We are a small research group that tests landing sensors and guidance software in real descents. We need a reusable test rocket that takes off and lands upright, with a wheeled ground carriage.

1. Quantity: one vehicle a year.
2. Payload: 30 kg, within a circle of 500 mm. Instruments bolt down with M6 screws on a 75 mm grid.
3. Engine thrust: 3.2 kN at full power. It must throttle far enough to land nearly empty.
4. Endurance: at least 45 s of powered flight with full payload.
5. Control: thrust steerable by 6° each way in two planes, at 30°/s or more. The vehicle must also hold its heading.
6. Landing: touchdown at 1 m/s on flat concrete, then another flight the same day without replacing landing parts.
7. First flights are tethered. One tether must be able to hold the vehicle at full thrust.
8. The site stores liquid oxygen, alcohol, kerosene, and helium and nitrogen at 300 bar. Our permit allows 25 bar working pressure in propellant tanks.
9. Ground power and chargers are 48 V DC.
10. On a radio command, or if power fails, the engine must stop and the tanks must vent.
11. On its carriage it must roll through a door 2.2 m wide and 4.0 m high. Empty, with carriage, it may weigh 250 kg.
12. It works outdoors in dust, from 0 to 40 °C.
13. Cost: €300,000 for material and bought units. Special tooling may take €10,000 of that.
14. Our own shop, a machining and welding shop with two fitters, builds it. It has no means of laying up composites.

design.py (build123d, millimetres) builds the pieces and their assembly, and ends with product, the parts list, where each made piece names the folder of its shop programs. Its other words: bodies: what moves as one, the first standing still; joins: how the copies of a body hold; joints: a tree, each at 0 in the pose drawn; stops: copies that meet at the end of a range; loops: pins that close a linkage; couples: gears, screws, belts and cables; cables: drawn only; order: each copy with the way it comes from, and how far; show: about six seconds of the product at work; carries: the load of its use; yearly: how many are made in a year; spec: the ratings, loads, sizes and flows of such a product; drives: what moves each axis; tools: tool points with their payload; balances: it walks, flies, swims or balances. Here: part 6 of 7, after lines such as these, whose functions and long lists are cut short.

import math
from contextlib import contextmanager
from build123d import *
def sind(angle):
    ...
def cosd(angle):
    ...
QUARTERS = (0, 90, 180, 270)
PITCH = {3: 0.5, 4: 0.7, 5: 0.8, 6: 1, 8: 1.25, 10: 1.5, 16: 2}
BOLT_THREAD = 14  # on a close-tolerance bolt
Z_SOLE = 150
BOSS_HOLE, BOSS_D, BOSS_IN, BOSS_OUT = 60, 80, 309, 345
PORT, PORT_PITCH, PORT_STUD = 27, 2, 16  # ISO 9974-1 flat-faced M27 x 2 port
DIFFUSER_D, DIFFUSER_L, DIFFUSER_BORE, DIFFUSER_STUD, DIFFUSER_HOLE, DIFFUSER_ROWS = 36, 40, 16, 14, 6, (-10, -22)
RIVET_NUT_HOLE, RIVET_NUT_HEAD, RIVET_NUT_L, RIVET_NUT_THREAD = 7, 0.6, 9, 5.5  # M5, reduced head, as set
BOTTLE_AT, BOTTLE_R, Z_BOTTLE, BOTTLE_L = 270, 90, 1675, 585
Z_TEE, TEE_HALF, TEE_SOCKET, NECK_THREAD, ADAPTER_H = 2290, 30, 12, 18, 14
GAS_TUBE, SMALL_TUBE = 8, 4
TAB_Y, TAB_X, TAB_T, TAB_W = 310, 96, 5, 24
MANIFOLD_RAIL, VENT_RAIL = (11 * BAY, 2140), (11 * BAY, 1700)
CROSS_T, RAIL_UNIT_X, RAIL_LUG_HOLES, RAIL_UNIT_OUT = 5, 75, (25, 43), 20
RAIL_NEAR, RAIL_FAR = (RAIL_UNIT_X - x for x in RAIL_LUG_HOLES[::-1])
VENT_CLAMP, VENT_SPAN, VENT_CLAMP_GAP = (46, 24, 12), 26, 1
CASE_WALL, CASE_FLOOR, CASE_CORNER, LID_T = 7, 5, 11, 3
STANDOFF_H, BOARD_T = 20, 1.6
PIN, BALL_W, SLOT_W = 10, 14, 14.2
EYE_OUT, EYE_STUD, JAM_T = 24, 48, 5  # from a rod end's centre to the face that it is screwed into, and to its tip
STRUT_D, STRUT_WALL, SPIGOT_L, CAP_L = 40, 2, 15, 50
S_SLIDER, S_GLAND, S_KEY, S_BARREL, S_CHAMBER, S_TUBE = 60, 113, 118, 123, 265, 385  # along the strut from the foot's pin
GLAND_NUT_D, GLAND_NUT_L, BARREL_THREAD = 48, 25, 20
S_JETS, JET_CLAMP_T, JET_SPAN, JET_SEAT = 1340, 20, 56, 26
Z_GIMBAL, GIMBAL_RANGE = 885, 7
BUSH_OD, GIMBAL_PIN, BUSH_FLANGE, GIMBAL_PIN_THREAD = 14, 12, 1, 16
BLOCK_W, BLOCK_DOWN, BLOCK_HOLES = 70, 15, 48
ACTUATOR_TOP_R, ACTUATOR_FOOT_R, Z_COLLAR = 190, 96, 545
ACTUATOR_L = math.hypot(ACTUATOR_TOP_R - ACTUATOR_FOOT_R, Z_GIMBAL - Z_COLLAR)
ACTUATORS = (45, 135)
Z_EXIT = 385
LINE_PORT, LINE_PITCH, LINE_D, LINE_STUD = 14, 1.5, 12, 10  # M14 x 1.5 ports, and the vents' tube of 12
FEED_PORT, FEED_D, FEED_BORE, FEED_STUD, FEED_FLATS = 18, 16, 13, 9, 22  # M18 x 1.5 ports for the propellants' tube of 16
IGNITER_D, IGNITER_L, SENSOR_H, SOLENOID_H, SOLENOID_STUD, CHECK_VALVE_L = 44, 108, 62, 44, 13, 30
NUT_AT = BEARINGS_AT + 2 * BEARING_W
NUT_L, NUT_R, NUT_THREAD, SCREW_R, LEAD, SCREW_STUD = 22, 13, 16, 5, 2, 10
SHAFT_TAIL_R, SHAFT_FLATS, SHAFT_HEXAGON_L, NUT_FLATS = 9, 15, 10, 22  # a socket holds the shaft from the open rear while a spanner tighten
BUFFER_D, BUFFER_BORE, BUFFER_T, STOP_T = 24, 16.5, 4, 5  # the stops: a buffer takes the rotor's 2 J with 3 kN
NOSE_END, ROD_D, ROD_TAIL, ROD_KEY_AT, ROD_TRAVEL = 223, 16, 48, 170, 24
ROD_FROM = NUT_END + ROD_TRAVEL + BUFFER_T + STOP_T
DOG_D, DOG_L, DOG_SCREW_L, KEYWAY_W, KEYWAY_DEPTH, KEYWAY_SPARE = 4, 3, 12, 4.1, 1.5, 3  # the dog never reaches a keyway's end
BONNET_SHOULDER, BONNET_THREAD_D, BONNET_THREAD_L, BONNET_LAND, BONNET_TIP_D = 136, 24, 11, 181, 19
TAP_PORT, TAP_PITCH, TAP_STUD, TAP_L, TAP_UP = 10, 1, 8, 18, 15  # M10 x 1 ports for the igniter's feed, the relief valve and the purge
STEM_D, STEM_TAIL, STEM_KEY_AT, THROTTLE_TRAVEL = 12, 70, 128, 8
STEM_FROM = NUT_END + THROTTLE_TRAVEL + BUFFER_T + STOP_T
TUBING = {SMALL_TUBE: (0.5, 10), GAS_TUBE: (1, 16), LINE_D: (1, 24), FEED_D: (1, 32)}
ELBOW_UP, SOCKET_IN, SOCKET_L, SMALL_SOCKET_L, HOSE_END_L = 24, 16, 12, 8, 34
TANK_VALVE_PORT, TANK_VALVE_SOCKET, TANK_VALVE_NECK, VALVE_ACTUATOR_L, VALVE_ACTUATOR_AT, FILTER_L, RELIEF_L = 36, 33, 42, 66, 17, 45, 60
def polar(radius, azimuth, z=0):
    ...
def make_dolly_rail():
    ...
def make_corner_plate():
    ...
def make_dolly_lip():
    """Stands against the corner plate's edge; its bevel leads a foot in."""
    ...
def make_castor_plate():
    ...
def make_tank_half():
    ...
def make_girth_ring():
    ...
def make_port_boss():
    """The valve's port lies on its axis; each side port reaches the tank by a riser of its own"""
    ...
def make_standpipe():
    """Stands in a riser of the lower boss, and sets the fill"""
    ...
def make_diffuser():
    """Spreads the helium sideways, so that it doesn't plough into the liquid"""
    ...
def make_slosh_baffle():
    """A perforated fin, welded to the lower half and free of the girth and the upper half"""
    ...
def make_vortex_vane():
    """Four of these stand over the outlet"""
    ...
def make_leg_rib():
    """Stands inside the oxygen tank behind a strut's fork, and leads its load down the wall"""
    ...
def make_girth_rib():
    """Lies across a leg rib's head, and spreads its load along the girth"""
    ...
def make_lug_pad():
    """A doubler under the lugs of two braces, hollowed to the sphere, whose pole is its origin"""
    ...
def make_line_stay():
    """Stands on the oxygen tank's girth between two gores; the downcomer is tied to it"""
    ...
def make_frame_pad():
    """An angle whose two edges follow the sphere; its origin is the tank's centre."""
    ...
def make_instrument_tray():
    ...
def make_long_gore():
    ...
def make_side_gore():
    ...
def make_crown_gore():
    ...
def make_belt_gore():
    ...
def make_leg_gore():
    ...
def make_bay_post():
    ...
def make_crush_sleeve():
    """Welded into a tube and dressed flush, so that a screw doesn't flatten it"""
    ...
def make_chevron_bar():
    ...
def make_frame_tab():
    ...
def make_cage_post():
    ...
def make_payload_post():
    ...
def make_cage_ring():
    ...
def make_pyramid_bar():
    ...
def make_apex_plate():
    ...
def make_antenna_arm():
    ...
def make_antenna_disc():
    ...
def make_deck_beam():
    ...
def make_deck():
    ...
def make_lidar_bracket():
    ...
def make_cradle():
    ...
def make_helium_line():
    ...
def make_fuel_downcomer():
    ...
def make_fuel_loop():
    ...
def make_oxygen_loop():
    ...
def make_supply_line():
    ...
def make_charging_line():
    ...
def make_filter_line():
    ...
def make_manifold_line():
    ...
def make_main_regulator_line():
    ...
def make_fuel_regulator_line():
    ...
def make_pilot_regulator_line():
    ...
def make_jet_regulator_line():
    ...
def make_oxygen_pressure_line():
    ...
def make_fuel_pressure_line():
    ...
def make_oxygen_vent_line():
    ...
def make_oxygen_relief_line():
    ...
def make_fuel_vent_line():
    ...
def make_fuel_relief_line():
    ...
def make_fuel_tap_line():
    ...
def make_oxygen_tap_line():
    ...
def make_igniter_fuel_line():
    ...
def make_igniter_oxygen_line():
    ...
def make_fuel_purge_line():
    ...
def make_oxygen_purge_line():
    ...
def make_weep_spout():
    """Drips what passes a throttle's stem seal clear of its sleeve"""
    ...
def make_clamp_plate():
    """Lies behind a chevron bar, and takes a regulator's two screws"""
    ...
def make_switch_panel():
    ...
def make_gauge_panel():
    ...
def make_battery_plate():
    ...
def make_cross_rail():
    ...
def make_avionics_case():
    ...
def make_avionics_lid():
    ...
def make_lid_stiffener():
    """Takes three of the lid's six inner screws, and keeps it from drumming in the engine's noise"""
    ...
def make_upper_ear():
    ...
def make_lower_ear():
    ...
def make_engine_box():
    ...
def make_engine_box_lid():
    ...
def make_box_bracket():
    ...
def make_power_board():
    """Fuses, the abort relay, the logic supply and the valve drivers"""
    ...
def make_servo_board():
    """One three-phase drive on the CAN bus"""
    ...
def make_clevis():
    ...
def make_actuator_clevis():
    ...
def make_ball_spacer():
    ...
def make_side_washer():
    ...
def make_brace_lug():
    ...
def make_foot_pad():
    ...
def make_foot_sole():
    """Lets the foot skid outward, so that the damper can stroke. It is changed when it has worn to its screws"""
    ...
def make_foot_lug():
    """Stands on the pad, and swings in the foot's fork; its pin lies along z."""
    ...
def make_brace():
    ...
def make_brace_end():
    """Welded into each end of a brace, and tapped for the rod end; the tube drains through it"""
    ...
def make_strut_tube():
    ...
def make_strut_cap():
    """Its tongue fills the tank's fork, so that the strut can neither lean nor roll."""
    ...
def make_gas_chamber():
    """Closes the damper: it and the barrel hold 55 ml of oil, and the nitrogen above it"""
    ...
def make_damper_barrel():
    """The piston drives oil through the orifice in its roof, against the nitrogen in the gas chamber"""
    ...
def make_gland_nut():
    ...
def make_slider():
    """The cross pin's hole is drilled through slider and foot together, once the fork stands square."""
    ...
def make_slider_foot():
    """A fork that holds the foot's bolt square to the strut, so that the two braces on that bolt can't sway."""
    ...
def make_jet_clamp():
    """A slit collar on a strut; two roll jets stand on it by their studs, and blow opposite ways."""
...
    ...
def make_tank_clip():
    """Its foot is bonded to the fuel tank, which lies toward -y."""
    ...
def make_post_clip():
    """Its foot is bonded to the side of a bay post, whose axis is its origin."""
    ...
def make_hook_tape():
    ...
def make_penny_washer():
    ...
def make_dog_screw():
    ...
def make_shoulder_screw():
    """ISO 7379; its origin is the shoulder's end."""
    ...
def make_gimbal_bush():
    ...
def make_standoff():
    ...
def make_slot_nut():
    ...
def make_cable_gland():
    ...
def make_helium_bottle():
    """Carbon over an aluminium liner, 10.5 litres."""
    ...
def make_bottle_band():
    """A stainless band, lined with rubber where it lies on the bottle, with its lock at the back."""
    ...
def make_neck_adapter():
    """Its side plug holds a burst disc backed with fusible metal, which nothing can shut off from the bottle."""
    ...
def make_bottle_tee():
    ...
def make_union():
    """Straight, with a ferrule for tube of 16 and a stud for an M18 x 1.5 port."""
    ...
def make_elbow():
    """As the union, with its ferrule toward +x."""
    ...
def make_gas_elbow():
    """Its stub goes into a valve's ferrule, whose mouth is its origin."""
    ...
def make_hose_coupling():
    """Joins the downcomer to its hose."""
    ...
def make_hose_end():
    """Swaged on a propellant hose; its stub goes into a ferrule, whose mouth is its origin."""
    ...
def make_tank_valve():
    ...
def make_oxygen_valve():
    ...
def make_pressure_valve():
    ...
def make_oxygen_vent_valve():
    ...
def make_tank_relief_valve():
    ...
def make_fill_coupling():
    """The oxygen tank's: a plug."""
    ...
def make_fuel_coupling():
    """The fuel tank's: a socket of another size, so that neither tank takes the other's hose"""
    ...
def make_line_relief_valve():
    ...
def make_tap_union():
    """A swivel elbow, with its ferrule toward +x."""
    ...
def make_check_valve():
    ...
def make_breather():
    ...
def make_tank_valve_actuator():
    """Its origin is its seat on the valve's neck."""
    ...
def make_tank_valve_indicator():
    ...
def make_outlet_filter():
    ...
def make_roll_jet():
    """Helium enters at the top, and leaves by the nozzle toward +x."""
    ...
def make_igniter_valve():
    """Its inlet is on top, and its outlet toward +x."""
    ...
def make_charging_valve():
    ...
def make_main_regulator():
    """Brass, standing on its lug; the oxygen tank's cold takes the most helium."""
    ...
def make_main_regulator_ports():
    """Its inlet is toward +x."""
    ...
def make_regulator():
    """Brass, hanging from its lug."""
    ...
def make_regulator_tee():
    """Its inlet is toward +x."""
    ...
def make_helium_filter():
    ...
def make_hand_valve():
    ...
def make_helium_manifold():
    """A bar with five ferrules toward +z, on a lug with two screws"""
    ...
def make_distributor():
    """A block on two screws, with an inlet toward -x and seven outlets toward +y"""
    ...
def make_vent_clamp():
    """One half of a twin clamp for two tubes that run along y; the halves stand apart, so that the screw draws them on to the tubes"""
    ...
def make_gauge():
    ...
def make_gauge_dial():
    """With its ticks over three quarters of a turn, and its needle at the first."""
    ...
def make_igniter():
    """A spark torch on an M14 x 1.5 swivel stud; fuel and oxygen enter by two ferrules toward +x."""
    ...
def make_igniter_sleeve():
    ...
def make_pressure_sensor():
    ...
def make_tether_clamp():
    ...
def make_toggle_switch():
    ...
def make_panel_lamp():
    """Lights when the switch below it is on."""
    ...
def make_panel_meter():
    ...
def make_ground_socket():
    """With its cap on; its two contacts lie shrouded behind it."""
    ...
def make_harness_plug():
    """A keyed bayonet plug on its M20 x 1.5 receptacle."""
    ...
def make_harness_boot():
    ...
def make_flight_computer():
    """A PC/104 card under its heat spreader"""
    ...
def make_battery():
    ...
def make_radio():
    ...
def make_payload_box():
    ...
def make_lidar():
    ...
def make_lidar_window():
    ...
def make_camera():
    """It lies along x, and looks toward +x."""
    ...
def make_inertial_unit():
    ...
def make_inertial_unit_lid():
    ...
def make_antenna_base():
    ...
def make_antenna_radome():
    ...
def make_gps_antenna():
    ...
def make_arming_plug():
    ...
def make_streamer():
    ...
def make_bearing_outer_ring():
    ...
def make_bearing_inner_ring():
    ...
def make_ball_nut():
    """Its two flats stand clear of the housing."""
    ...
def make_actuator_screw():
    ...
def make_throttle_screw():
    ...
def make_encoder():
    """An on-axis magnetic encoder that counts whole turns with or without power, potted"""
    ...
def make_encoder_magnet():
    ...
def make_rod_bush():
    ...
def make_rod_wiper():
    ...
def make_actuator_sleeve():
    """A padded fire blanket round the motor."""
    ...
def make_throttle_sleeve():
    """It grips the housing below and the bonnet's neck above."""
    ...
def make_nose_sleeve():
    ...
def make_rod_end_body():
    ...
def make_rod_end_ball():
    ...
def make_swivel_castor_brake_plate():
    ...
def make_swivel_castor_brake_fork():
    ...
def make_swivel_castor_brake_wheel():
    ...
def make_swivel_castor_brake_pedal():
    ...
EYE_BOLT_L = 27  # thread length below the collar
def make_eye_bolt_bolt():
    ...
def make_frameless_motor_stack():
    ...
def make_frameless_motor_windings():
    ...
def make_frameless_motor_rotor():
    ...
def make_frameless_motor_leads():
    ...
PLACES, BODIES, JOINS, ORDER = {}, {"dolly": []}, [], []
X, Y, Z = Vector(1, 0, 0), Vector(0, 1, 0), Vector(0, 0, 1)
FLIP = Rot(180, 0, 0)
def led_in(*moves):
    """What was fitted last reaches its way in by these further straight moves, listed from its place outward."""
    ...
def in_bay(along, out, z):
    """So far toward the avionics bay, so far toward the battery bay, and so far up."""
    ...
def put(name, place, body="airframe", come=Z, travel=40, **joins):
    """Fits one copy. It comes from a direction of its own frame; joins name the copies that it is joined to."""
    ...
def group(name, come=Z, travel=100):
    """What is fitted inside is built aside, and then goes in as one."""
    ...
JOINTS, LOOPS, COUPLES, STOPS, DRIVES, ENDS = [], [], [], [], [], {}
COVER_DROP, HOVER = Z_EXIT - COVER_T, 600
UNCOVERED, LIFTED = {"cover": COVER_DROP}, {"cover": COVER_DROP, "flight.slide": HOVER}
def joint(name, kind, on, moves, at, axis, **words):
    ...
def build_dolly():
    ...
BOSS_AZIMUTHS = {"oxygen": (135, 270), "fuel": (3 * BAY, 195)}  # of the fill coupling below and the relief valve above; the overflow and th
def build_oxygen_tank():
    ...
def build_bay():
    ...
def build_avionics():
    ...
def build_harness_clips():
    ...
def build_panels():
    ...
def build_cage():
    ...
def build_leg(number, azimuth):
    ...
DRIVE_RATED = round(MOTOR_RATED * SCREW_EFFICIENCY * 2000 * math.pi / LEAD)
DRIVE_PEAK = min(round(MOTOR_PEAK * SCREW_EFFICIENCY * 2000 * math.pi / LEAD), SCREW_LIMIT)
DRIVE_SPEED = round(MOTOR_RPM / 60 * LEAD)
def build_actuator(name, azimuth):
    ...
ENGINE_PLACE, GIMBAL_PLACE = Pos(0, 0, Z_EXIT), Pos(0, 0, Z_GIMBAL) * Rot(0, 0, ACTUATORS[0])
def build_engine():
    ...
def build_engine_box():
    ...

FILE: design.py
def build_propulsion():
    with group("engine", -Z, 100):
        build_engine()
    for screw in BLOCK_SCREWS:
        put("Screw M8x55", Pos(screw + Z * (Z_GIMBAL - BLOCK_DOWN)) * FLIP, travel=58)
        led_in(screw * 2)
    centre, reach = Z * Z_GIMBAL, [-GIMBAL_RANGE, GIMBAL_RANGE]
    joint("pitch", "hinge", "airframe", "gimbal ring", centre, polar(1, ACTUATORS[0]), range=reach, after=UNCOVERED)
    joint("yaw", "hinge", "gimbal ring", "engine", centre, polar(1, ACTUATORS[1]), range=reach, after=UNCOVERED)
    arm = ACTUATOR_TOP_R * (Z_GIMBAL - Z_COLLAR) / ACTUATOR_L
    for axis, azimuth in zip(("yaw", "pitch"), ACTUATORS):
        DRIVES.append({"joint": axis, "by": build_actuator(f"{axis} actuator", azimuth), "rated": round(DRIVE_RATED * arm / 1000), "peak": round(DRIVE_PEAK * arm / 1000),
                       "speed": round(math.degrees(DRIVE_SPEED / arm))})
    build_engine_box()


joint("flight", "turn-slide", "dolly", "airframe", Z * Z_SOLE, Z, range={"slide": [0, HOVER], "turn": [-180, 180]}, lifts_off=True, comes_out=True,
      after=LIFTED)
build_dolly()
with group("rocket"):
    build_oxygen_tank()
    build_propulsion()
    for count, quarter in enumerate(QUARTERS):
        build_leg(count + 1, quarter)
    build_bay()
    build_avionics()
    build_panels()
    build_cage()
    build_harness_clips()
    with group("cover", -Z, 40):
        cap = put("Nozzle cover", ENGINE_PLACE, "cover")
        for third in (0, 120, 240):
            put("Cover pad", ENGINE_PLACE * Rot(0, 0, third), "cover", Y, 10, glue=cap)
joint("cover", "slide", "dolly", "cover", Z * Z_EXIT, -Z, range=[0, COVER_DROP], comes_out=True, holds_by=["Cover pad-1", "Jacket-1"])


# ---------------------------------------------------------------- the rigid lines between the fittings
def run(d, *stations):
    """The corners, radii and size of a tube. A ferrule is given by its name and the length from its mouth to the next corner."""
    corners = []
    for station in stations:
        if isinstance(station[0] if isinstance(station, tuple) else None, str):
            _, mouth, out = ENDS[station[0]]
            straight = [mouth - out * (SMALL_SOCKET_L if d == SMALL_TUBE else SOCKET_L), *[mouth + out * lead for lead in station[1:]]]
            corners += straight[::-1] if corners else straight
        else:
            corners.append(Vector(station))
    return corners, [TUBING[d][1]] * len(corners), d


VENT_W, VENT_KICK, VENT_KICK_AT, VENT_KICK_L = TAB_Y + CROSS_T + VENT_CLAMP[2], 15, VENT_RAIL[1] - 40, 60


def vent_drop(side, top):
    """Over the vent rail, down through the clamp, and a little outward to clear the tank."""
    along = RAIL_FAR + side * VENT_SPAN / 2
    return in_bay(along, VENT_W, top), in_bay(along, VENT_W, VENT_KICK_AT), in_bay(along, VENT_W + VENT_KICK_L * sind(VENT_KICK), VENT_KICK_AT - VENT_KICK_L * cosd(VENT_KICK))


# Each is carried by its ferrules over 0.9 m at most
RUNS = {
    "Supply line": run(GAS_TUBE, ("ring's end", 130), ("supply valve, upper", 60)),
    "Charging line": run(GAS_TUBE, ("ring's start", 130), ("charging valve, upper", 60)),
    "Filter line": run(GAS_TUBE, ("supply valve, lower", 25), in_bay(-115, -90, 1835), in_bay(25, -245, 1710), ("filter, lower", 35)),
    "Manifold line": run(GAS_TUBE, ("filter, upper", 180), in_bay(RAIL_UNIT_X, 140, 2047), ("manifold 1", 40)),
    "Jet regulator line": run(GAS_TUBE, ("manifold 2", 40), in_bay(200, 150, 2252), ("jet regulator inlet", 27)),
    "Pilot regulator line": run(GAS_TUBE, ("manifold 3", 25), in_bay(228, 222, 2300), ("pilot regulator inlet", 32)),
    "Fuel regulator line": run(GAS_TUBE, ("manifold 4", 85), in_bay(-100, -10, 2145), in_bay(-220, -155, 2260), ("fuel regulator inlet", 25)),
    "Main regulator line": run(GAS_TUBE, ("manifold 5", 50), in_bay(-85, 215, 1755), in_bay(-150, 260, 1655), ("main regulator inlet", 25)),
    "Oxygen pressure line": run(GAS_TUBE, ("main regulator outlet", 20), in_bay(-220, 95, 1685), in_bay(-105, -20, 1785), ("oxygen pressure", 30)),
    "Fuel pressure line": run(GAS_TUBE, ("fuel regulator outlet", 20), polar(355, 92, 2400), polar(340, 75, 2550), polar(270, 69, 2720), polar(140, 64, 2850), ("fuel pressure", 25)),
    "Oxygen vent line": run(LINE_D, ("oxygen pressure vent", 50), *vent_drop(-1, 1800)),
    "Oxygen relief line": run(LINE_D, ("oxygen relief", 65), *vent_drop(1, 1770)),
    "Fuel vent line": run(LINE_D, ("fuel pressure vent", 45), polar(200, 214, 2832), polar(365, 214, 2820)),
    "Fuel relief line": run(LINE_D, ("fuel relief", 40), polar(365, BOSS_AZIMUTHS["fuel"][1], 2820)),
    "Fuel tap line": run(SMALL_TUBE, ("fuel throttle tap", 20), (-8, -110, 700), (-5, -95, 835), ("igniter fuel valve in", 20)),
    "Oxygen tap line": run(SMALL_TUBE, ("oxygen throttle tap", 55), (-85, 25, 835), ("igniter oxygen valve in", 20)),
    "Igniter fuel line": run(SMALL_TUBE, ("igniter fuel valve out", 15), ("igniter fuel", 15)),
    "Igniter oxygen line": run(SMALL_TUBE, ("igniter oxygen valve out", 10), in_bay(80, 5, 782), in_bay(140, -60, 750), ("igniter oxygen", 30)),
    "Fuel purge line": run(SMALL_TUBE, ("fuel purge valve out", 30), (16, 106, 705), ("fuel purge", 19)),
    "Oxygen purge line": run(SMALL_TUBE, ("oxygen purge valve out", 20), ("oxygen purge", 21.5)),
}


def copies(name, piece):
    return [place * piece for place in PLACES[name]]


if __name__ == "__main__":
    assembly = Compound(children=[
        *copies("Dolly rail", make_dolly_rail()),  # Dolly rail
        *copies("Corner plate", make_corner_plate()),  # Corner plate
        *copies("Dolly lip", make_dolly_lip()),  # Dolly lip
        *copies("Castor plate", make_castor_plate()),  # Castor plate
        *copies("Tank half", make_tank_half()),  # Tank half
        *copies("Girth ring", make_girth_ring()),  # Girth ring
        *copies("Port boss", make_port_boss()),  # Port boss
        *copies("Standpipe", make_standpipe()),  # Standpipe
        *copies("Diffuser", make_diffuser()),  # Diffuser
        *copies("Slosh baffle", make_slosh_baffle()),  # Slosh baffle
        *copies("Vortex vane", make_vortex_vane()),  # Vortex vane
        *copies("Leg rib", make_leg_rib()),  # Leg rib
        *copies("Girth rib", make_girth_rib()),  # Girth rib
        *copies("Lug pad", make_lug_pad()),  # Lug pad
        *copies("Line stay", make_line_stay()),  # Line stay
        *copies("Frame pad", make_frame_pad()),  # Frame pad
        *copies("Instrument tray", make_instrument_tray()),  # Instrument tray
        *copies("Long gore", make_long_gore()),  # Long gore
        *copies("Side gore", make_side_gore()),  # Side gore
        *copies("Crown gore", make_crown_gore()),  # Crown gore
        *copies("Yellow crown gore", make_crown_gore()),  # Yellow crown gore
        *copies("Belt gore", make_belt_gore()),  # Belt gore
        *copies("Leg gore", make_leg_gore()),  # Leg gore
        *copies("Bay post", make_bay_post()),  # Bay post
        *copies("Crush sleeve", make_crush_sleeve()),  # Crush sleeve
        *copies("Chevron bar", make_chevron_bar()),  # Chevron bar
        *copies("Frame tab", make_frame_tab()),  # Frame tab
        *copies("Cage post", make_cage_post()),  # Cage post
        *copies("Payload post", make_payload_post()),  # Payload post
        *copies("Cage ring", make_cage_ring()),  # Cage ring
        *copies("Pyramid bar", make_pyramid_bar()),  # Pyramid bar
        *copies("Apex plate", make_apex_plate()),  # Apex plate
        *copies("Antenna arm", make_antenna_arm()),  # Antenna arm
        *copies("Antenna disc", make_antenna_disc()),  # Antenna disc
        *copies("Deck beam", make_deck_beam()),  # Deck beam
        *copies("Deck", make_deck()),  # Deck
        *copies("Lidar bracket", make_lidar_bracket()),  # Lidar bracket
        *copies("Cradle", make_cradle()),  # Cradle
        *copies("Helium line", make_helium_line()),  # Helium line
        *copies("Fuel downcomer", make_fuel_downcomer()),  # Fuel downcomer
        *copies("Fuel loop", make_fuel_loop()),  # Fuel loop
        *copies("Oxygen loop", make_oxygen_loop()),  # Oxygen loop
        *copies("Supply line", make_supply_line()),  # Supply line
        *copies("Charging line", make_charging_line()),  # Charging line
        *copies("Filter line", make_filter_line()),  # Filter line
        *copies("Manifold line", make_manifold_line()),  # Manifold line
        *copies("Main regulator line", make_main_regulator_line()),  # Main regulator line
        *copies("Fuel regulator line", make_fuel_regulator_line()),  # Fuel regulator line
        *copies("Pilot regulator line", make_pilot_regulator_line()),  # Pilot regulator line
        *copies("Jet regulator line", make_jet_regulator_line()),  # Jet regulator line
        *copies("Oxygen pressure line", make_oxygen_pressure_line()),  # Oxygen pressure line
        *copies("Fuel pressure line", make_fuel_pressure_line()),  # Fuel pressure line
        *copies("Oxygen vent line", make_oxygen_vent_line()),  # Oxygen vent line
        *copies("Oxygen relief line", make_oxygen_relief_line()),  # Oxygen relief line
        *copies("Fuel vent line", make_fuel_vent_line()),  # Fuel vent line
        *copies("Fuel relief line", make_fuel_relief_line()),  # Fuel relief line
        *copies("Fuel tap line", make_fuel_tap_line()),  # Fuel tap line
        *copies("Oxygen tap line", make_oxygen_tap_line()),  # Oxygen tap line
        *copies("Igniter fuel line", make_igniter_fuel_line()),  # Igniter fuel line
        *copies("Igniter oxygen line", make_igniter_oxygen_line()),  # Igniter oxygen line
        *copies("Fuel purge line", make_fuel_purge_line()),  # Fuel purge line
        *copies("Oxygen purge line", make_oxygen_purge_line()),  # Oxygen purge line
        *copies("Weep spout", make_weep_spout()),  # Weep spout
        *copies("Clamp plate", make_clamp_plate()),  # Clamp plate

        *copies("Switch panel", make_switch_panel()),  # Switch panel
        *copies("Gauge panel", make_gauge_panel()),  # Gauge panel
        *copies("Battery plate", make_battery_plate()),  # Battery plate
        *copies("Cross rail", make_cross_rail()),  # Cross rail
        *copies("Avionics case", make_avionics_case()),  # Avionics case
        *copies("Avionics lid", make_avionics_lid()),  # Avionics lid
        *copies("Lid stiffener", make_lid_stiffener()),  # Lid stiffener
        *copies("Upper ear", make_upper_ear()),  # Upper ear
        *copies("Lower ear", make_lower_ear()),  # Lower ear
        *copies("Engine box", make_engine_box()),  # Engine box
        *copies("Engine box lid", make_engine_box_lid()),  # Engine box lid
        *copies("Box bracket", make_box_bracket()),  # Box bracket
        *copies("Power board", make_power_board()),  # Power board
        *copies("Servo board", make_servo_board()),  # Servo board
        *copies("Clevis", make_clevis()),  # Clevis
        *copies("Actuator clevis", make_actuator_clevis()),  # Actuator clevis
        *copies("Ball spacer", make_ball_spacer()),  # Ball spacer
        *copies("Side washer", make_side_washer()),  # Side washer
        *copies("Brace lug", make_brace_lug()),  # Brace lug
        *copies("Foot pad", make_foot_pad()),  # Foot pad
        *copies("Foot sole", make_foot_sole()),  # Foot sole
        *copies("Foot lug", make_foot_lug()),  # Foot lug
        *copies("Brace", make_brace()),  # Brace
        *copies("Brace end", make_brace_end()),  # Brace end
        *copies("Strut tube", make_strut_tube()),  # Strut tube
        *copies("Strut cap", make_strut_cap()),  # Strut cap
        *copies("Damper barrel", make_damper_barrel()),  # Damper barrel
        *copies("Gas chamber", make_gas_chamber()),  # Gas chamber
        *copies("Gland nut", make_gland_nut()),  # Gland nut
        *copies("Slider", make_slider()),  # Slider
        *copies("Slider foot", make_slider_foot()),  # Slider foot
        *copies("Jet clamp", make_jet_clamp()),  # Jet clamp
        *copies("Beam plate", make_beam_plate()),  # Beam plate
        *copies("Beam strap", make_beam_strap()),  # Beam strap
        *copies("Camera beam", make_camera_beam()),  # Camera beam
        *copies("Camera plate", make_camera_plate()),  # Camera plate
        *copies("Right thrust tube", make_right_thrust_tube()),  # Right thrust tube
        *copies("Left thrust tube", make_left_thrust_tube()),  # Left thrust tube
        *copies("Thrust plate", make_thrust_plate()),  # Thrust plate
        *copies("Pillow block", make_pillow_block()),  # Pillow block
        *copies("Gimbal ring", make_gimbal_ring()),  # Gimbal ring
        *copies("Gimbal hub", make_gimbal_hub()),  # Gimbal hub
        *copies("Thrust post", make_thrust_post()),  # Thrust post
        *copies("Engine plate", make_engine_plate()),  # Engine plate
        *copies("Jacket", make_jacket()),  # Jacket
        *copies("Liner", make_liner()),  # Liner
        *copies("Liner barrel", make_liner_barrel()),  # Liner barrel
        *copies("Seal ring", make_seal_ring()),  # Seal ring
        *copies("Saddle", make_saddle()),  # Saddle
        *copies("Injector", make_injector()),  # Injector
        *copies("Dome", make_dome()),  # Dome
        *copies("Engine collar", make_engine_collar()),  # Engine collar
        *copies("Nozzle cover", make_nozzle_cover()),  # Nozzle cover
        *copies("Drive housing", make_drive_housing()),  # Drive housing
        *copies("Rotor shaft", make_rotor_shaft()),  # Rotor shaft
        *copies("Actuator cap", make_actuator_cap()),  # Actuator cap
        *copies("Throttle cap", make_throttle_cap()),  # Throttle cap
        *copies("Actuator nose", make_actuator_nose()),  # Actuator nose
        *copies("Throttle bonnet", make_throttle_bonnet()),  # Throttle bonnet
        *copies("Push rod", make_push_rod()),  # Push rod
        *copies("Stop washer", make_stop_washer()),  # Stop washer
        *copies("Poppet", make_poppet()),  # Poppet
        *copies("Valve seat", make_valve_seat()),  # Valve seat
        *copies("Valve body", make_valve_body()),  # Valve body
        *copies("Screw M3x6", make_screw_m3x6()),  # Screw M3x6
        *copies("Screw M3x8", make_screw_m3x8()),  # Screw M3x8
        *copies("Screw M3x10", make_screw_m3x10()),  # Screw M3x10
        *copies("Screw M3x14", make_screw_m3x14()),  # Screw M3x14
        *copies("Screw M4x8", make_screw_m4x8()),  # Screw M4x8
        *copies("Sole screw", make_sole_screw()),  # Sole screw
        *copies("Screw M4x20", make_screw_m4x20()),  # Screw M4x20
        *copies("Screw M5x8", make_screw_m5x8()),  # Screw M5x8
        *copies("Screw M5x10", make_screw_m5x10()),  # Screw M5x10
        *copies("Screw M5x12", make_screw_m5x12()),  # Screw M5x12
        *copies("Screw M5x20", make_screw_m5x20()),  # Screw M5x20
        *copies("Screw M5x25", make_screw_m5x25()),  # Screw M5x25
        *copies("Screw M5x30", make_screw_m5x30()),  # Screw M5x30
        *copies("Screw M5x35", make_screw_m5x35()),  # Screw M5x35
        *copies("Screw M6x10", make_screw_m6x10()),  # Screw M6x10
        *copies("Screw M6x12", make_screw_m6x12()),  # Screw M6x12
        *copies("Screw M6x20", make_screw_m6x20()),  # Screw M6x20
        *copies("Screw M6x30", make_screw_m6x30()),  # Screw M6x30
        *copies("Screw M6x35", make_screw_m6x35()),  # Screw M6x35
        *copies("Screw M6x40", make_screw_m6x40()),  # Screw M6x40
        *copies("Screw M6x50", make_screw_m6x50()),  # Screw M6x50
        *copies("Screw M6x60", make_screw_m6x60()),  # Screw M6x60
        *copies("Screw M8x12", make_screw_m8x12()),  # Screw M8x12
        *copies("Screw M8x45", make_screw_m8x45()),  # Screw M8x45
        *copies("Screw M8x55", make_screw_m8x55()),  # Screw M8x55
        *copies("Bolt M10x40", make_bolt_m10x40()),  # Bolt M10x40
        *copies("Bolt M10x50", make_bolt_m10x50()),  # Bolt M10x50
        *copies("Bolt M10x80", make_bolt_m10x80()),  # Bolt M10x80
        *copies("Lock nut M6", make_lock_nut_m6()),  # Lock nut M6
        *copies("Lock nut M10", make_lock_nut_m10()),  # Lock nut M10
        *copies("Jam nut M10", make_jam_nut_m10()),  # Jam nut M10
        *copies("Valve nut", make_valve_nut()),  # Valve nut
        *copies("Switch nut", make_switch_nut()),  # Switch nut
        *copies("Eye nut", make_eye_nut()),  # Eye nut
        *copies("Dowel", make_dowel()),  # Dowel
        *copies("Clinch nut", make_clinch_nut()),  # Clinch nut
        *copies("Rivet nut", make_rivet_nut()),  # Rivet nut
        *copies("Line tie", make_line_tie()),  # Line tie
        *copies("Tank clip", make_tank_clip()),  # Tank clip
        *copies("Post clip", make_post_clip()),  # Post clip
        *copies("Hook tape", make_hook_tape()),  # Hook tape
        *copies("Penny washer", make_penny_washer()),  # Penny washer
        *copies("Dog screw", make_dog_screw()),  # Dog screw
        *copies("Shoulder screw", make_shoulder_screw()),  # Shoulder screw
        *copies("Gimbal bush", make_gimbal_bush()),  # Gimbal bush
        *copies("Standoff", make_standoff()),  # Standoff
        *copies("Slot nut", make_slot_nut()),  # Slot nut
        *copies("Lifting eye", make_eye_bolt_bolt()),  # Lifting eye
        *copies("Cable gland", make_cable_gland()),  # Cable gland
        *copies("Rod end body", make_rod_end_body()),  # Rod end body
        *copies("Rod end ball", make_rod_end_ball()),  # Rod end ball
        *copies("Piston O-ring", make_piston_o_ring()),  # Piston O-ring
        *copies("Liner O-ring", make_liner_o_ring()),  # Liner O-ring
        *copies("Saddle O-ring", make_saddle_o_ring()),  # Saddle O-ring
        *copies("Liner gasket", make_liner_gasket()),  # Liner gasket
        *copies("Fuel seal", make_fuel_seal()),  # Fuel seal
        *copies("Plenum seal", make_plenum_seal()),  # Plenum seal
        *copies("Cover pad", make_cover_pad()),  # Cover pad
        *copies("Bonnet seal", make_bonnet_seal()),  # Bonnet seal
        *copies("Stem seal", make_stem_seal()),  # Stem seal
        *copies("Stem bush", make_stem_bush()),  # Stem bush
        *copies("Castor mount", make_swivel_castor_brake_plate()),  # Castor mount
        *copies("Castor fork", make_swivel_castor_brake_fork()),  # Castor fork
        *copies("Castor wheel", make_swivel_castor_brake_wheel()),  # Castor wheel
        *copies("Castor pedal", make_swivel_castor_brake_pedal()),  # Castor pedal
        *copies("Helium bottle", make_helium_bottle()),  # Helium bottle
        *copies("Bottle band", make_bottle_band()),  # Bottle band
        *copies("Neck adapter", make_neck_adapter()),  # Neck adapter
        *copies("Bottle tee", make_bottle_tee()),  # Bottle tee
        *copies("Union", make_union()),  # Union
        *copies("Elbow", make_elbow()),  # Elbow
        *copies("Hose coupling", make_hose_coupling()),  # Hose coupling
        *copies("Fuel hose end", make_hose_end()),  # Fuel hose end
        *copies("Oxygen hose end", make_hose_end()),  # Oxygen hose end
        *copies("Gas elbow", make_gas_elbow()),  # Gas elbow
        *copies("Tank valve", make_tank_valve()),  # Tank valve
        *copies("Tank valve actuator", make_tank_valve_actuator()),  # Tank valve actuator
        *copies("Tank valve indicator", make_tank_valve_indicator()),  # Tank valve indicator
        *copies("Pressure valve", make_pressure_valve()),  # Pressure valve
        *copies("Pressure valve actuator", make_tank_valve_actuator()),  # Pressure valve actuator
        *copies("Pressure valve indicator", make_tank_valve_indicator()),  # Pressure valve indicator
        *copies("Oxygen valve", make_oxygen_valve()),  # Oxygen valve
        *copies("Oxygen valve actuator", make_tank_valve_actuator()),  # Oxygen valve actuator
        *copies("Oxygen valve indicator", make_tank_valve_indicator()),  # Oxygen valve indicator
        *copies("Oxygen vent valve", make_oxygen_vent_valve()),  # Oxygen vent valve
        *copies("Oxygen vent valve actuator", make_tank_valve_actuator()),  # Oxygen vent valve actuator
        *copies("Oxygen vent valve indicator", make_tank_valve_indicator()),  # Oxygen vent valve indicator
        *copies("Tank relief valve", make_tank_relief_valve()),  # Tank relief valve
        *copies("Fill coupling", make_fill_coupling()),  # Fill coupling
        *copies("Fuel coupling", make_fuel_coupling()),  # Fuel coupling
        *copies("Line relief valve", make_line_relief_valve()),  # Line relief valve
        *copies("Tap union", make_tap_union()),  # Tap union
        *copies("Check valve", make_check_valve()),  # Check valve
        *copies("Outlet filter", make_outlet_filter()),  # Outlet filter
        *copies("Fuel filter", make_outlet_filter()),  # Fuel filter
        *copies("Breather", make_breather()),  # Breather
        *copies("Roll jet", make_roll_jet()),  # Roll jet
        *copies("Igniter valve", make_igniter_valve()),  # Igniter valve
        *copies("Purge valve", make_igniter_valve()),  # Purge valve
        *copies("Charging valve", make_charging_valve()),  # Charging valve
        *copies("Main regulator", make_main_regulator()),  # Main regulator
        *copies("Main regulator ports", make_main_regulator_ports()),  # Main regulator ports
        *copies("Regulator", make_regulator()),  # Regulator
        *copies("Regulator tee", make_regulator_tee()),  # Regulator tee
        *copies("Helium filter", make_helium_filter()),  # Helium filter
        *copies("Hand valve", make_hand_valve()),  # Hand valve
        *copies("Helium manifold", make_helium_manifold()),  # Helium manifold
        *copies("Distributor", make_distributor()),  # Distributor
        *copies("Vent clamp", make_vent_clamp()),  # Vent clamp
        *copies("Gauge", make_gauge()),  # Gauge
        *copies("Gauge dial", make_gauge_dial()),  # Gauge dial
        *copies("Igniter", make_igniter()),  # Igniter
        *copies("Igniter sleeve", make_igniter_sleeve()),  # Igniter sleeve
        *copies("Pressure sensor", make_pressure_sensor()),  # Pressure sensor
        *copies("Tether clamp", make_tether_clamp()),  # Tether clamp
        *copies("Toggle switch", make_toggle_switch()),  # Toggle switch
        *copies("Panel meter", make_panel_meter()),  # Panel meter
        *copies("Panel lamp", make_panel_lamp()),  # Panel lamp
        *copies("Ground socket", make_ground_socket()),  # Ground socket
        *copies("Harness plug", make_harness_plug()),  # Harness plug
        *copies("Harness boot", make_harness_boot()),  # Harness boot
        *copies("Flight computer", make_flight_computer()),  # Flight computer
        *copies("Battery", make_battery()),  # Battery
        *copies("Radio", make_radio()),  # Radio
        *copies("Payload box", make_payload_box()),  # Payload box
        *copies("Lidar", make_lidar()),  # Lidar
        *copies("Lidar window", make_lidar_window()),  # Lidar window
        *copies("Camera", make_camera()),  # Camera
        *copies("Inertial unit", make_inertial_unit()),  # Inertial unit
        *copies("Inertial unit lid", make_inertial_unit_lid()),  # Inertial unit lid
        *copies("Antenna base", make_antenna_base()),  # Antenna base
        *copies("Antenna radome", make_antenna_radome()),  # Antenna radome
        *copies("GPS antenna", make_gps_antenna()),  # GPS antenna
        *copies("Arming plug", make_arming_plug()),  # Arming plug
        *copies("Streamer", make_streamer()),  # Streamer
        *copies("Motor stator", make_frameless_motor_stack()),  # Motor stator
        *copies("Motor windings", make_frameless_motor_windings()),  # Motor windings
        *copies("Motor leads", make_frameless_motor_leads()),  # Motor leads
        *copies("Motor rotor", make_frameless_motor_rotor()),  # Motor rotor
        *copies("Bearing outer ring", make_bearing_outer_ring()),  # Bearing outer ring
        *copies("Bearing inner ring", make_bearing_inner_ring()),  # Bearing inner ring
        *copies("Actuator ball nut", make_ball_nut()),  # Actuator ball nut
        *copies("Actuator ball screw", make_actuator_screw()),  # Actuator ball screw
        *copies("Throttle ball nut", make_ball_nut()),  # Throttle ball nut
        *copies("Throttle ball screw", make_throttle_screw()),  # Throttle ball screw
        *copies("Encoder", make_encoder()),  # Encoder
        *copies("Encoder magnet", make_encoder_magnet()),  # Encoder magnet
        *copies("Rod bush", make_rod_bush()),  # Rod bush
        *copies("Rod wiper", make_rod_wiper()),  # Rod wiper
        *copies("Buffer", make_buffer()),  # Buffer
        *copies("Actuator sleeve", make_actuator_sleeve()),  # Actuator sleeve
        *copies("Throttle sleeve", make_throttle_sleeve()),  # Throttle sleeve
        *copies("Nose sleeve", make_nose_sleeve()),  # Nose sleeve
    ])


# ================================================================ product
STEEL, SHEET, ALLOY, STRONG = "mild steel S235", "aluminium 5052-H32", "aluminium 6061-T6", "aluminium 7075-T6"
STAINLESS, FREE_STAINLESS = "stainless steel 304", "stainless steel 303"
BARE, BROWN, CARBON, FOIL, FILM, ORANGE = "aluminium", "#40342f paint", "#34373a paint", "#d3d8e2 plastic", "#c6c04c plastic", "#b5472c rubber"
BLACK, BLUE, RED, GOLD = "#1c1d20 anodised aluminium", "#1f4fa8 anodised aluminium", "#9c2a3a anodised aluminium", "#c2ab6a anodised aluminium"
ROD_END = "rod end M10, male, right-hand, bore 10, 14 kN"
CASTOR = "swivel castor with brake, 80 x 30 nylon, plate 100 x 85, 120 kg"
ACTUATED = "with spring-return actuator for gas at 6 bar and 24 V 5 W pilot"
TANK_VALVE = f"ball valve 40 bar for alcohol, bore 14, swivel stud M27 x 2, ferrule for tube 16, {ACTUATED}"
OXYGEN_VALVE = f"cryogenic ball valve 40 bar for liquid oxygen, -196 C, bore 14, vented ball, bonnet 100 long with a liquid barrier at its root for a level stem, swivel stud M27 x 2, ferrule for tube 16, {ACTUATED}"
PRESSURE_VALVE = f"three-way ball valve 40 bar, swivel stud M27 x 2, ferrules for tube 8 (inlet) and 12 (vent), {ACTUATED}"
OXYGEN_VENT_VALVE = f"cryogenic three-way ball valve 40 bar for oxygen service, -196 C, upright bonnet 100 long, swivel stud M27 x 2, ferrules for tube 8 (inlet) and 12 (vent), {ACTUATED}"
REGULATOR = "gas regulator 300 bar, set to 5 to 30 bar, with relief valve, gauge port, lug, and ferrules for tube 8 in one tee"
MAIN_REGULATOR = "high-flow gas regulator 300 to 25 bar, with relief valve, check valve, gauge port, lug and ferrules for tube 8"
ANTENNA = "telemetry antenna 2.4 GHz under a pyramid radome"
GAUGE = "back-entry panel pressure gauge 40, with clamp"
PLUG = "keyed circular connector, 19 pins 13 A, receptacle M20 x 1.5, with plug and boot"
LIDAR_UNIT, IMU_UNIT = "customer's landing lidar 24 V 25 W", "inertial navigation unit with GNSS receiver 24 V 8 W"
ARMING = "arming switch that closes when its pin is pulled, with remove-before-flight streamer"
MOTOR = "frameless torque motor 50 x 14, bore 26, 0.42 N m, Hall sensors"
BEARING = "hybrid angular-contact ball bearing 7004, 20 x 42 x 12, stainless, dry-lubricated, matched for a preloaded pair"
LONG_SCREW, SHORT_SCREW = (f"ball screw and preloaded nut 10 x 2 with flats {NUT_FLATS}, thread {length} long, 2.4 kN, {lubricant}"
                           for length, lubricant in ((ROD_FROM - STOP_T - ROD_TAIL, "greased"), (STEM_FROM - STOP_T - STEM_TAIL, "dry-lubricated for oxygen service")))


def thread(male, d, pitch, start, stop, x=0, y=0):
    return {"male": male, "d": d, "pitch": pitch, "from": [x, y, start], "to": [x, y, stop]}


def cup_seal(size):
    """Each goes into an open gland, without being stretched."""
    return bought(f"spring-energised PTFE {size}, for liquid oxygen", "white plastic", "PTFE", flexible=True)


def fitted_bolt(length, grams):
    return bought(f"close-tolerance hexagon bolt M10 x {length}, 10.9, shank ground to g6, thread {BOLT_THREAD} long", "zinc steel", "steel", grams, thread(True, PIN, PITCH[PIN], BOLT_THREAD - length, -length))


def made(material, finish, **words):
    return {"material": material, "finish": finish, **words}


def bought(name, finish, material=None, grams=None, *threads, **words):
    given = {"material": material, "grams": grams, "threads": list(threads)}
    return {"bought": name, "finish": finish, **{word: value for word, value in given.items() if value}, **words}


LINE_STUD_THREAD, PORT_THREAD = thread(True, LINE_PORT, LINE_PITCH, 0, -LINE_STUD), thread(True, PORT, PORT_PITCH, 0, -PORT_STUD)
FEED_THREAD, FILTER_THREAD = thread(True, FEED_PORT, LINE_PITCH, 0, -FEED_STUD), thread(False, PORT, PORT_PITCH, FILTER_L, FILTER_L - PORT_STUD - 3)
TAP_THREAD, SOLENOID_THREAD = thread(True, TAP_PORT, TAP_PITCH, 0, -TAP_STUD), thread(True, 10, 1, 0, -SOLENOID_STUD)
NUT_STUD = thread(True, NUT_THREAD, 1, NUT_AT, NUT_AT - NUT_SOCKET + 1)

PIECES = {
    "Dolly rail": made(STEEL, BROWN),
    "Corner plate": made(STEEL, BROWN),
    "Dolly lip": made(STEEL, BROWN),
    "Castor plate": made(STEEL, BROWN),
    "Tank half": made(ALLOY, BARE),
    "Girth ring": made(ALLOY, BARE),
    "Port boss": made(ALLOY, BARE, threads=[thread(False, PORT, PORT_PITCH, 0, BOSS_OUT - BOSS_IN)]),
    "Standpipe": made(ALLOY, BARE),
    "Diffuser": made(ALLOY, BARE, threads=[thread(True, PORT, PORT_PITCH, 4, DIFFUSER_STUD)]),
    "Slosh baffle": made(SHEET, BARE),
    "Vortex vane": made(SHEET, BARE),
    "Leg rib": made(ALLOY, BARE),
    "Girth rib": made(ALLOY, BARE),
    "Lug pad": made(ALLOY, BARE),
    "Line stay": made(ALLOY, BARE),
    "Frame pad": made(SHEET, BARE),
    "Instrument tray": made(SHEET, BARE),
    "Long gore": made("felt", FOIL),
    "Side gore": made("felt", FILM),
    "Crown gore": made("felt", FOIL),
    "Yellow crown gore": made("felt", FILM, folder="crown_gore"),
    "Belt gore": made("felt", FILM),
    "Leg gore": made("felt", FOIL),
    "Bay post": made(ALLOY, BARE),
    "Crush sleeve": made(ALLOY, BARE),
    "Chevron bar": made(ALLOY, BARE),
    "Frame tab": made(ALLOY, BARE),
    "Cage post": made(ALLOY, BARE),
    "Payload post": made(ALLOY, BARE),
    "Cage ring": made(ALLOY, BARE),
    "Pyramid bar": made(ALLOY, BARE),
    "Apex plate": made(ALLOY, BARE),
    "Antenna arm": made(ALLOY, BARE),
    "Antenna disc": made(SHEET, BARE),
    "Deck beam": made(ALLOY, BARE),
    "Deck": made(ALLOY, BARE),
    "Lidar bracket": made(SHEET, BLACK),
    "Cradle": made(SHEET, CARBON),
    "Helium line": made(STAINLESS, "stainless steel"),
    "Fuel downcomer": made(STAINLESS, "stainless steel"),
    "Fuel loop": made(STAINLESS, "stainless steel"),
    "Oxygen loop": made(STAINLESS, "stainless steel"),
    **{line: made(STAINLESS, "stainless steel") for line in RUNS},
    "Weep spout": made(STAINLESS, "stainless steel"),
    "Clamp plate": made(ALLOY, BARE),
    "Switch panel": made(SHEET, CARBON),
    "Gauge panel": made(SHEET, CARBON),
    "Battery plate": made(SHEET, CARBON),
    "Cross rail": made(SHEET, BARE),
    "Avionics case": made(ALLOY, BLACK),
    "Avionics lid": made(SHEET, "#c9d4e6 paint"),
    "Lid stiffener": made(ALLOY, BARE),
    "Upper ear": made(SHEET, BARE),
    "Lower ear": made(SHEET, BARE),
    "Engine box": made(ALLOY, BARE),
    "Engine box lid": made(ALLOY, BARE),
    "Box bracket": made(SHEET, BARE),
    "Power board": made("FR4", "green"),
    "Servo board": made("FR4", "green"),
    "Clevis": made(ALLOY, BARE),
    "Actuator clevis": made(ALLOY, BARE),
    "Ball spacer": made(STAINLESS, "stainless steel"),
    "Side washer": made(STAINLESS, "stainless steel"),
    "Brace lug": made(ALLOY, BARE),
    "Foot pad": made(ALLOY, GOLD),
    "Foot sole": made("PTFE", "white plastic"),
    "Foot lug": made(ALLOY, GOLD),
    "Brace": made(STEEL, "zinc steel"),
    "Brace end": made(STEEL, "zinc steel"),
    "Strut tube": made(ALLOY, BARE),
    "Strut cap": made(ALLOY, GOLD),
    "Damper barrel": made(ALLOY, BARE, threads=[thread(True, STRUT_D, LINE_PITCH, 0, BARREL_THREAD - 3)]),
    "Gas chamber": made(ALLOY, BARE),
    "Gland nut": made(ALLOY, BLACK, threads=[thread(False, STRUT_D, LINE_PITCH, S_BARREL - S_GLAND + 3, GLAND_NUT_L)]),
    "Slider": made(STRONG, RED),
    "Slider foot": made(STRONG, GOLD),
    "Jet clamp": made(ALLOY, BARE, threads=[{"male": False, "d": 10, "pitch": 1, "from": [x, -JET_SEAT, 0], "to": [x, 10 - JET_SEAT, 0]} for x in (-JET_SPAN / 2, JET_SPAN / 2)]),
    "Beam plate": made(ALLOY, BARE),
    "Beam strap": made(STEEL, "black paint"),
    "Camera beam": made("aluminium 6063-T6", BARE),
    "Camera plate": made(SHEET, BARE),
    "Right thrust tube": made(ALLOY, BARE),
    "Left thrust tube": made(ALLOY, BARE),
    "Thrust plate": made(ALLOY, CARBON),
    "Pillow block": made(STRONG, BLACK),
    "Gimbal ring": made(STRONG, BLACK),
    "Gimbal hub": made(STRONG, BLACK),
    "Thrust post": made(ALLOY, BARE),
    "Engine plate": made(ALLOY, BARE),
    "Jacket": made(ALLOY, BLACK),
    "Liner": made("copper", "copper"),
    "Liner barrel": made("copper", "copper"),
    "Seal ring": made(STAINLESS, "stainless steel"),
    "Saddle": made(ALLOY, BARE),
    "Injector": made("brass C360", "brass"),
    "Dome": made(ALLOY, BLACK),
    "Engine collar": made(STRONG, BLACK),
    "Nozzle cover": made("PA12", "#d0202e plastic"),
    "Drive housing": made(ALLOY, BARE),
    "Rotor shaft": made(FREE_STAINLESS, "stainless steel"),
    "Actuator cap": made(ALLOY, BARE),
    "Throttle cap": made(ALLOY, BARE),
    "Actuator nose": made(ALLOY, BARE),
    "Throttle bonnet": made(FREE_STAINLESS, "stainless steel", threads=[thread(True, BONNET_THREAD_D, LINE_PITCH, BONNET_THREAD[0] - 1.5, BONNET_THREAD[1])]),
    "Push rod": made(FREE_STAINLESS, "stainless steel"),
    "Stop washer": made(FREE_STAINLESS, "stainless steel"),
    "Poppet": made(FREE_STAINLESS, "stainless steel"),
    "Valve seat": made("PTFE", "white plastic"),
    "Valve body": made(ALLOY, BARE, threads=[thread(False, BONNET_THREAD_D, LINE_PITCH, 0, VALVE_SOCKET)]),
    "Screw M3x6": bought("ISO4762 M3x6", "stainless steel"),
    "Screw M3x8": bought("ISO7380 M3x8", "blackened steel"),
    "Screw M3x10": bought("ISO7380 M3x10", "stainless steel"),
    "Screw M3x14": bought("ISO4762 M3x14", "stainless steel"),
    "Screw M4x8": bought("ISO7380 M4x8", "stainless steel"),
    "Sole screw": bought("ISO10642 M4x8", "stainless steel"),
    "Screw M4x20": bought("ISO4762 M4x20", "stainless steel"),
    "Screw M5x8": bought("ISO7380 M5x8", "stainless steel"),
    "Screw M5x10": bought("ISO7380 M5x10", "stainless steel"),
    "Screw M5x12": bought("ISO7380 M5x12", "stainless steel"),
    "Screw M5x20": bought("ISO4762 M5x20", "stainless steel"),
    "Screw M5x25": bought("ISO4762 M5x25", "stainless steel"),
    "Screw M5x30": bought("ISO4762 M5x30", "stainless steel"),
    "Screw M5x35": bought("ISO4762 M5x35", "stainless steel"),
    "Screw M6x10": bought("ISO7380 M6x10", "stainless steel"),
    "Screw M6x12": bought("ISO7380 M6x12", "stainless steel"),
    "Screw M6x20": bought("ISO4762 M6x20", "stainless steel"),
    "Screw M6x30": bought("ISO4762 M6x30", "stainless steel"),
    "Screw M6x35": bought("ISO7380 M6x35", "stainless steel"),
    "Screw M6x40": bought("ISO4762 M6x40", "stainless steel"),
    "Screw M6x50": bought("ISO4762 M6x50", "stainless steel"),
    "Screw M6x60": bought("ISO4762 M6x60", "stainless steel"),
    "Screw M8x12": bought("ISO4762 M8x12", "zinc steel"),
    "Screw M8x45": bought("ISO4762 M8x45", "stainless steel"),
    "Screw M8x55": bought("ISO4762 M8x55", "stainless steel"),
    "Bolt M10x40": fitted_bolt(40, 35),
    "Bolt M10x50": fitted_bolt(50, 41),
    "Bolt M10x80": fitted_bolt(80, 60),
    "Lock nut M6": bought("ISO7040 M6", "stainless steel"),
    "Lock nut M10": bought("ISO7040 M10", "zinc steel"),
    "Jam nut M10": bought("ISO4035 M10", "zinc steel"),
    "Valve nut": bought("ISO4035 M10x1", "stainless steel"),
    "Switch nut": bought("ISO4035 M12x1", "nickel"),
    "Eye nut": bought("ISO4032 M16", "zinc steel"),
    "Dowel": bought("slotted spring pin ISO 8752 5 x 28, stainless", "stainless steel", "stainless spring steel 301", 2.7, flexible=True),
    "Clinch nut": bought("CLINCH M6", "stainless steel"),
    "Rivet nut": bought("blind rivet nut M5, reduced head, sheet 0.5-3, steel", "zinc steel", "zinc steel", 1.64, thread(False, 5, 0.8, RIVET_NUT_THREAD - RIVET_NUT_L, -RIVET_NUT_L), set=True),
    "Line tie": bought("stainless cable tie 4.6 x 100, 890 N", "stainless steel", "stainless steel", flexible=True),
    "Tank clip": bought("cushioned loop clip for a harness of 13, on an adhesive base", ORANGE, "silicone and stainless steel", 4),
    "Post clip": bought("cushioned loop clip for a harness of 13, on an adhesive stand-off of 30", ORANGE, "silicone and stainless steel", 6),
    "Hook tape": bought("hook tape 18 x 50, self-adhesive", "black plastic", "PA6", 1),
    "Penny washer": bought("penny washer M5, 25 x 1.5", "stainless steel", "stainless steel", 5.5),
    "Dog screw": bought("dog-point set screw ISO 4028 M6x12, with locking patch", "blackened steel", "steel", 2, thread(True, 6, 1, 0, DOG_L - DOG_SCREW_L)),
    "Shoulder screw": bought("shoulder screw 12 x 25, M10, ISO 7379, 12.9, with locking patch", "blackened steel", "steel", 48, thread(True, 10, 1.5, 0, -GIMBAL_PIN_THREAD)),
    "Gimbal bush": bought("flanged composite bush 12 x 14 x 12, flange 20", "bronze", "steel, lined with PTFE", 5),
    "Standoff": bought("male-female hexagon standoff M3 x 20 + 5, brass", "nickel", "brass", 4, thread(True, 3, 0.5, 0, -CASE_FLOOR), thread(False, 3, 0.5, STANDOFF_H, STANDOFF_H - 8)),
    "Slot nut": bought("T-slot nut for profile, slot 6, M5, steel", "zinc steel", "steel", 5, thread(False, 5, 0.8, 0, -4)),
    "Lifting eye": bought("eye bolt DIN580 M16, 700 kg, steel C15E, zinc-plated", "zinc steel", "steel", 280, thread(True, 16, 2, 0, -EYE_BOLT_L)),
    "Cable gland": bought("GLAND M12", "nickel"),
    "Rod end body": bought(ROD_END, "zinc steel", "steel", 37.1, thread(True, PIN, 1.5, -EYE_STUD, JAM_T - EYE_OUT)),
    "Rod end ball": bought(ROD_END, "chrome", "bearing steel", 16.9),
    "Piston O-ring": bought("ORING 30x2.5", "black rubber", "rubber NBR"),
    "Liner O-ring": bought("ORING 99x2.5", "black rubber", "rubber FKM"),
    "Saddle O-ring": bought("ORING 110x2.5", "black rubber", "rubber FKM"),
    "Liner gasket": bought("expanded graphite gasket 104 x 109 x 1.5, as pressed", "#3a3a3c plastic", "graphite", 2),
    "Fuel seal": cup_seal("inside face seal 120 x 126 x 3"),
    "Plenum seal": cup_seal("inside face seal 66 x 72 x 3"),
    "Cover pad": bought("self-adhesive pad of silicone sponge 16 x 10 x 3", "black rubber", "silicone foam", 0.2),
    "Bonnet seal": cup_seal("seal 19 x 22 x 3"),
    "Stem seal": cup_seal("rod seal 12 x 15 x 3"),
    "Stem bush": bought("solid bronze bush 12 x 15 x 10, free of oil, cleaned for oxygen", "bronze", "bronze", 5.5),
    "Castor mount": bought(CASTOR, "zinc steel", "zinc steel", 295),
    "Castor fork": bought(CASTOR, "blackened steel", "zinc steel", 306),
    "Castor wheel": bought(CASTOR, "grey plastic", "PA6", 101),
    "Castor pedal": bought(CASTOR, "blackened steel", "zinc steel", 51),
    "Helium bottle": bought("composite gas cylinder 10.5 l, 300 bar, neck M18 x 1.5", "#68807a paint", "carbon fibre on aluminium", 6500, thread(False, NECK_THREAD, 1.5, BOTTLE_L, BOTTLE_L - 25)),
    "Bottle band": bought("band clamp 183 x 16, stainless, with rubber pad", "stainless steel", "stainless steel", 75, flexible=True),

    "Neck adapter": bought("cylinder adapter 300 bar, M18 x 1.5 to M14 x 1.5, with 450 bar burst disc and 110 C fusible plug", "stainless steel", "stainless steel", 85,
                           thread(True, NECK_THREAD, 1.5, 0, -14), thread(False, LINE_PORT, LINE_PITCH, ADAPTER_H, ADAPTER_H - LINE_STUD - 2)),
    "Bottle tee": bought("swivel branch tee 300 bar, stud M14 x 1.5, ferrules for tube 8", BLUE, "aluminium", 45, thread(True, LINE_PORT, LINE_PITCH, ADAPTER_H, ADAPTER_H - LINE_STUD)),
    "Union": bought("straight union 100 bar, stud M18 x 1.5 with PTFE seal, ferrule for tube 16", BLUE, "aluminium", 28, FEED_THREAD),
    "Elbow": bought("swivel elbow 100 bar, stud M18 x 1.5 with PTFE seal, ferrule for tube 16", BLUE, "aluminium", 45, FEED_THREAD),
    "Hose coupling": bought("straight coupling 100 bar, ferrules for tube 16", BLUE, "aluminium", 25),
    "Fuel hose end": bought("stub 16, swaged on PTFE hose DN13 x 580 in stainless braid and fire sleeve, 100 bar", "stainless steel", "stainless steel", 60),
    "Oxygen hose end": bought("stub 16, swaged on corrugated stainless hose DN13 x 480 in braid, 70 bar, -196 C, cleaned for oxygen", "stainless steel", "stainless steel", 60),
    "Gas elbow": bought("adjustable elbow 300 bar, stub 8, ferrule for tube 8", BLUE, "aluminium", 15),
    "Tank valve": bought(TANK_VALVE, "stainless steel", "stainless steel", 720, PORT_THREAD),
    "Tank valve actuator": bought(TANK_VALVE, BLUE, "aluminium", 600),
    "Tank valve indicator": bought(TANK_VALVE, "#d0202e plastic", "PC", 15),
    "Pressure valve": bought(PRESSURE_VALVE, "stainless steel", "stainless steel", 770, PORT_THREAD),
    "Pressure valve actuator": bought(PRESSURE_VALVE, BLUE, "aluminium", 600),
    "Pressure valve indicator": bought(PRESSURE_VALVE, "#d0202e plastic", "PC", 15),
    "Oxygen valve": bought(OXYGEN_VALVE, "stainless steel", "stainless steel", 850, PORT_THREAD),
    "Oxygen valve actuator": bought(OXYGEN_VALVE, BLUE, "aluminium", 600),
    "Oxygen valve indicator": bought(OXYGEN_VALVE, "#d0202e plastic", "PC", 15),
    "Oxygen vent valve": bought(OXYGEN_VENT_VALVE, "stainless steel", "stainless steel", 900, PORT_THREAD),
    "Oxygen vent valve actuator": bought(OXYGEN_VENT_VALVE, BLUE, "aluminium", 600),
    "Oxygen vent valve indicator": bought(OXYGEN_VENT_VALVE, "#d0202e plastic", "PC", 15),
    "Tank relief valve": bought("cryogenic relief valve 28 bar with burst disc, ferrule for tube 12, stud M14 x 1.5", "brass", "brass", 95, LINE_STUD_THREAD),
    "Fill coupling": bought("self-sealing fill and drain plug, size 14, for liquid oxygen, 40 bar, stud M14 x 1.5", "stainless steel", "stainless steel", 70, LINE_STUD_THREAD),
    "Fuel coupling": bought("self-sealing fill and drain socket, size 10, for alcohol, 40 bar, stud M14 x 1.5", "brass", "brass", 90, LINE_STUD_THREAD),
    "Line relief valve": bought("cryogenic line relief valve 32 bar, stud M10 x 1", "brass", "brass", 30, TAP_THREAD),
    "Tap union": bought("swivel elbow 100 bar, stud M10 x 1 with PTFE seal, ferrule for tube 4", BLUE, "aluminium", 10, TAP_THREAD),
    "Check valve": bought("cryogenic check valve 40 bar for oxygen service, stud M10 x 1 with PTFE seal, ferrule for tube 4", "stainless steel", "stainless steel", 30, TAP_THREAD),
    "Outlet filter": bought("in-line oxygen filter M27 x 2, 40 micron", "stainless steel", "stainless steel", 380, PORT_THREAD, FILTER_THREAD),
    "Fuel filter": bought("in-line fuel filter M27 x 2, 40 bar, pleated mesh of 100 micron", "stainless steel", "stainless steel", 380, PORT_THREAD, FILTER_THREAD),
    "Breather": bought("sintered breather and drain plug M5", "brass", "brass", 3, thread(True, 5, 0.8, 0, -5)),
    "Roll jet": bought("solenoid valve 24 V 12 W 30 bar with nozzle, inlet on top, mounting stud M10 x 1", "#4a4d57 paint", "stainless steel", 140, SOLENOID_THREAD),
    "Igniter valve": bought("solenoid valve 24 V 12 W 40 bar for oxygen service, ferrules for tube 4, mounting stud M10 x 1", "#4a4d57 paint", "stainless steel", 140, SOLENOID_THREAD),
    "Purge valve": bought("normally open solenoid valve 24 V 6 W 40 bar for helium, ferrules for tube 4, mounting stud M10 x 1", "#4a4d57 paint", "stainless steel", 140, SOLENOID_THREAD),
    "Charging valve": bought("strut charging valve 100 bar, taper thread M8 x 1", "brass", "brass", 10, thread(True, 8, 1, 0, -7)),
    "Main regulator": bought(MAIN_REGULATOR, "brass", "brass", 1300),
    "Main regulator ports": bought(MAIN_REGULATOR, BLUE, "aluminium", 45),
    "Regulator": bought(REGULATOR, "brass", "brass", 330),
    "Regulator tee": bought(REGULATOR, BLUE, "aluminium", 45),
    "Helium filter": bought("in-line gas filter 300 bar, with lug and ferrules for tube 8", "brass", "brass", 800),
    "Hand valve": bought("needle valve 300 bar, with gauge port, lug and ferrules for tube 8", BLUE, "aluminium", 190),
    "Helium manifold": bought("five-port manifold 400 bar, with lug and ferrules for tube 8", BLUE, "aluminium", 180),
    "Distributor": bought("gas distributor 40 bar, one ferrule for hose 8 and seven for hose 3 to 6, with blanking caps", BLUE, "aluminium", 85),
    "Vent clamp": bought("half of a twin tube clamp for 12, aluminium", "aluminium", "aluminium", 26),
    "Gauge": bought(GAUGE, "chrome", "stainless steel", 80),
    "Gauge dial": bought(GAUGE, "white plastic", "PC", 5),
    "Igniter": bought("spark torch igniter 24 V 15 W for alcohol and oxygen, ferrules for tube 4, swivel stud M14 x 1.5", "aluminium", "aluminium", 380, LINE_STUD_THREAD),
    "Igniter sleeve": bought("fire sleeve 44, silicone on glass braid", ORANGE, "silicone", 28),
    "Pressure sensor": bought("cryogenic pressure transducer 40 bar for oxygen service, 24 V, CAN, stud M14 x 1.5", "stainless steel", "stainless steel", 90, LINE_STUD_THREAD),
    "Tether clamp": bought("tube clamp 40 with tether ring", "blackened steel", "aluminium", 85),
    "Toggle switch": bought("toggle switch M12, on-off, SPST, 20 A 60 V DC", "nickel", "brass and PA6", 22, thread(True, 12, 1, 0, 11)),
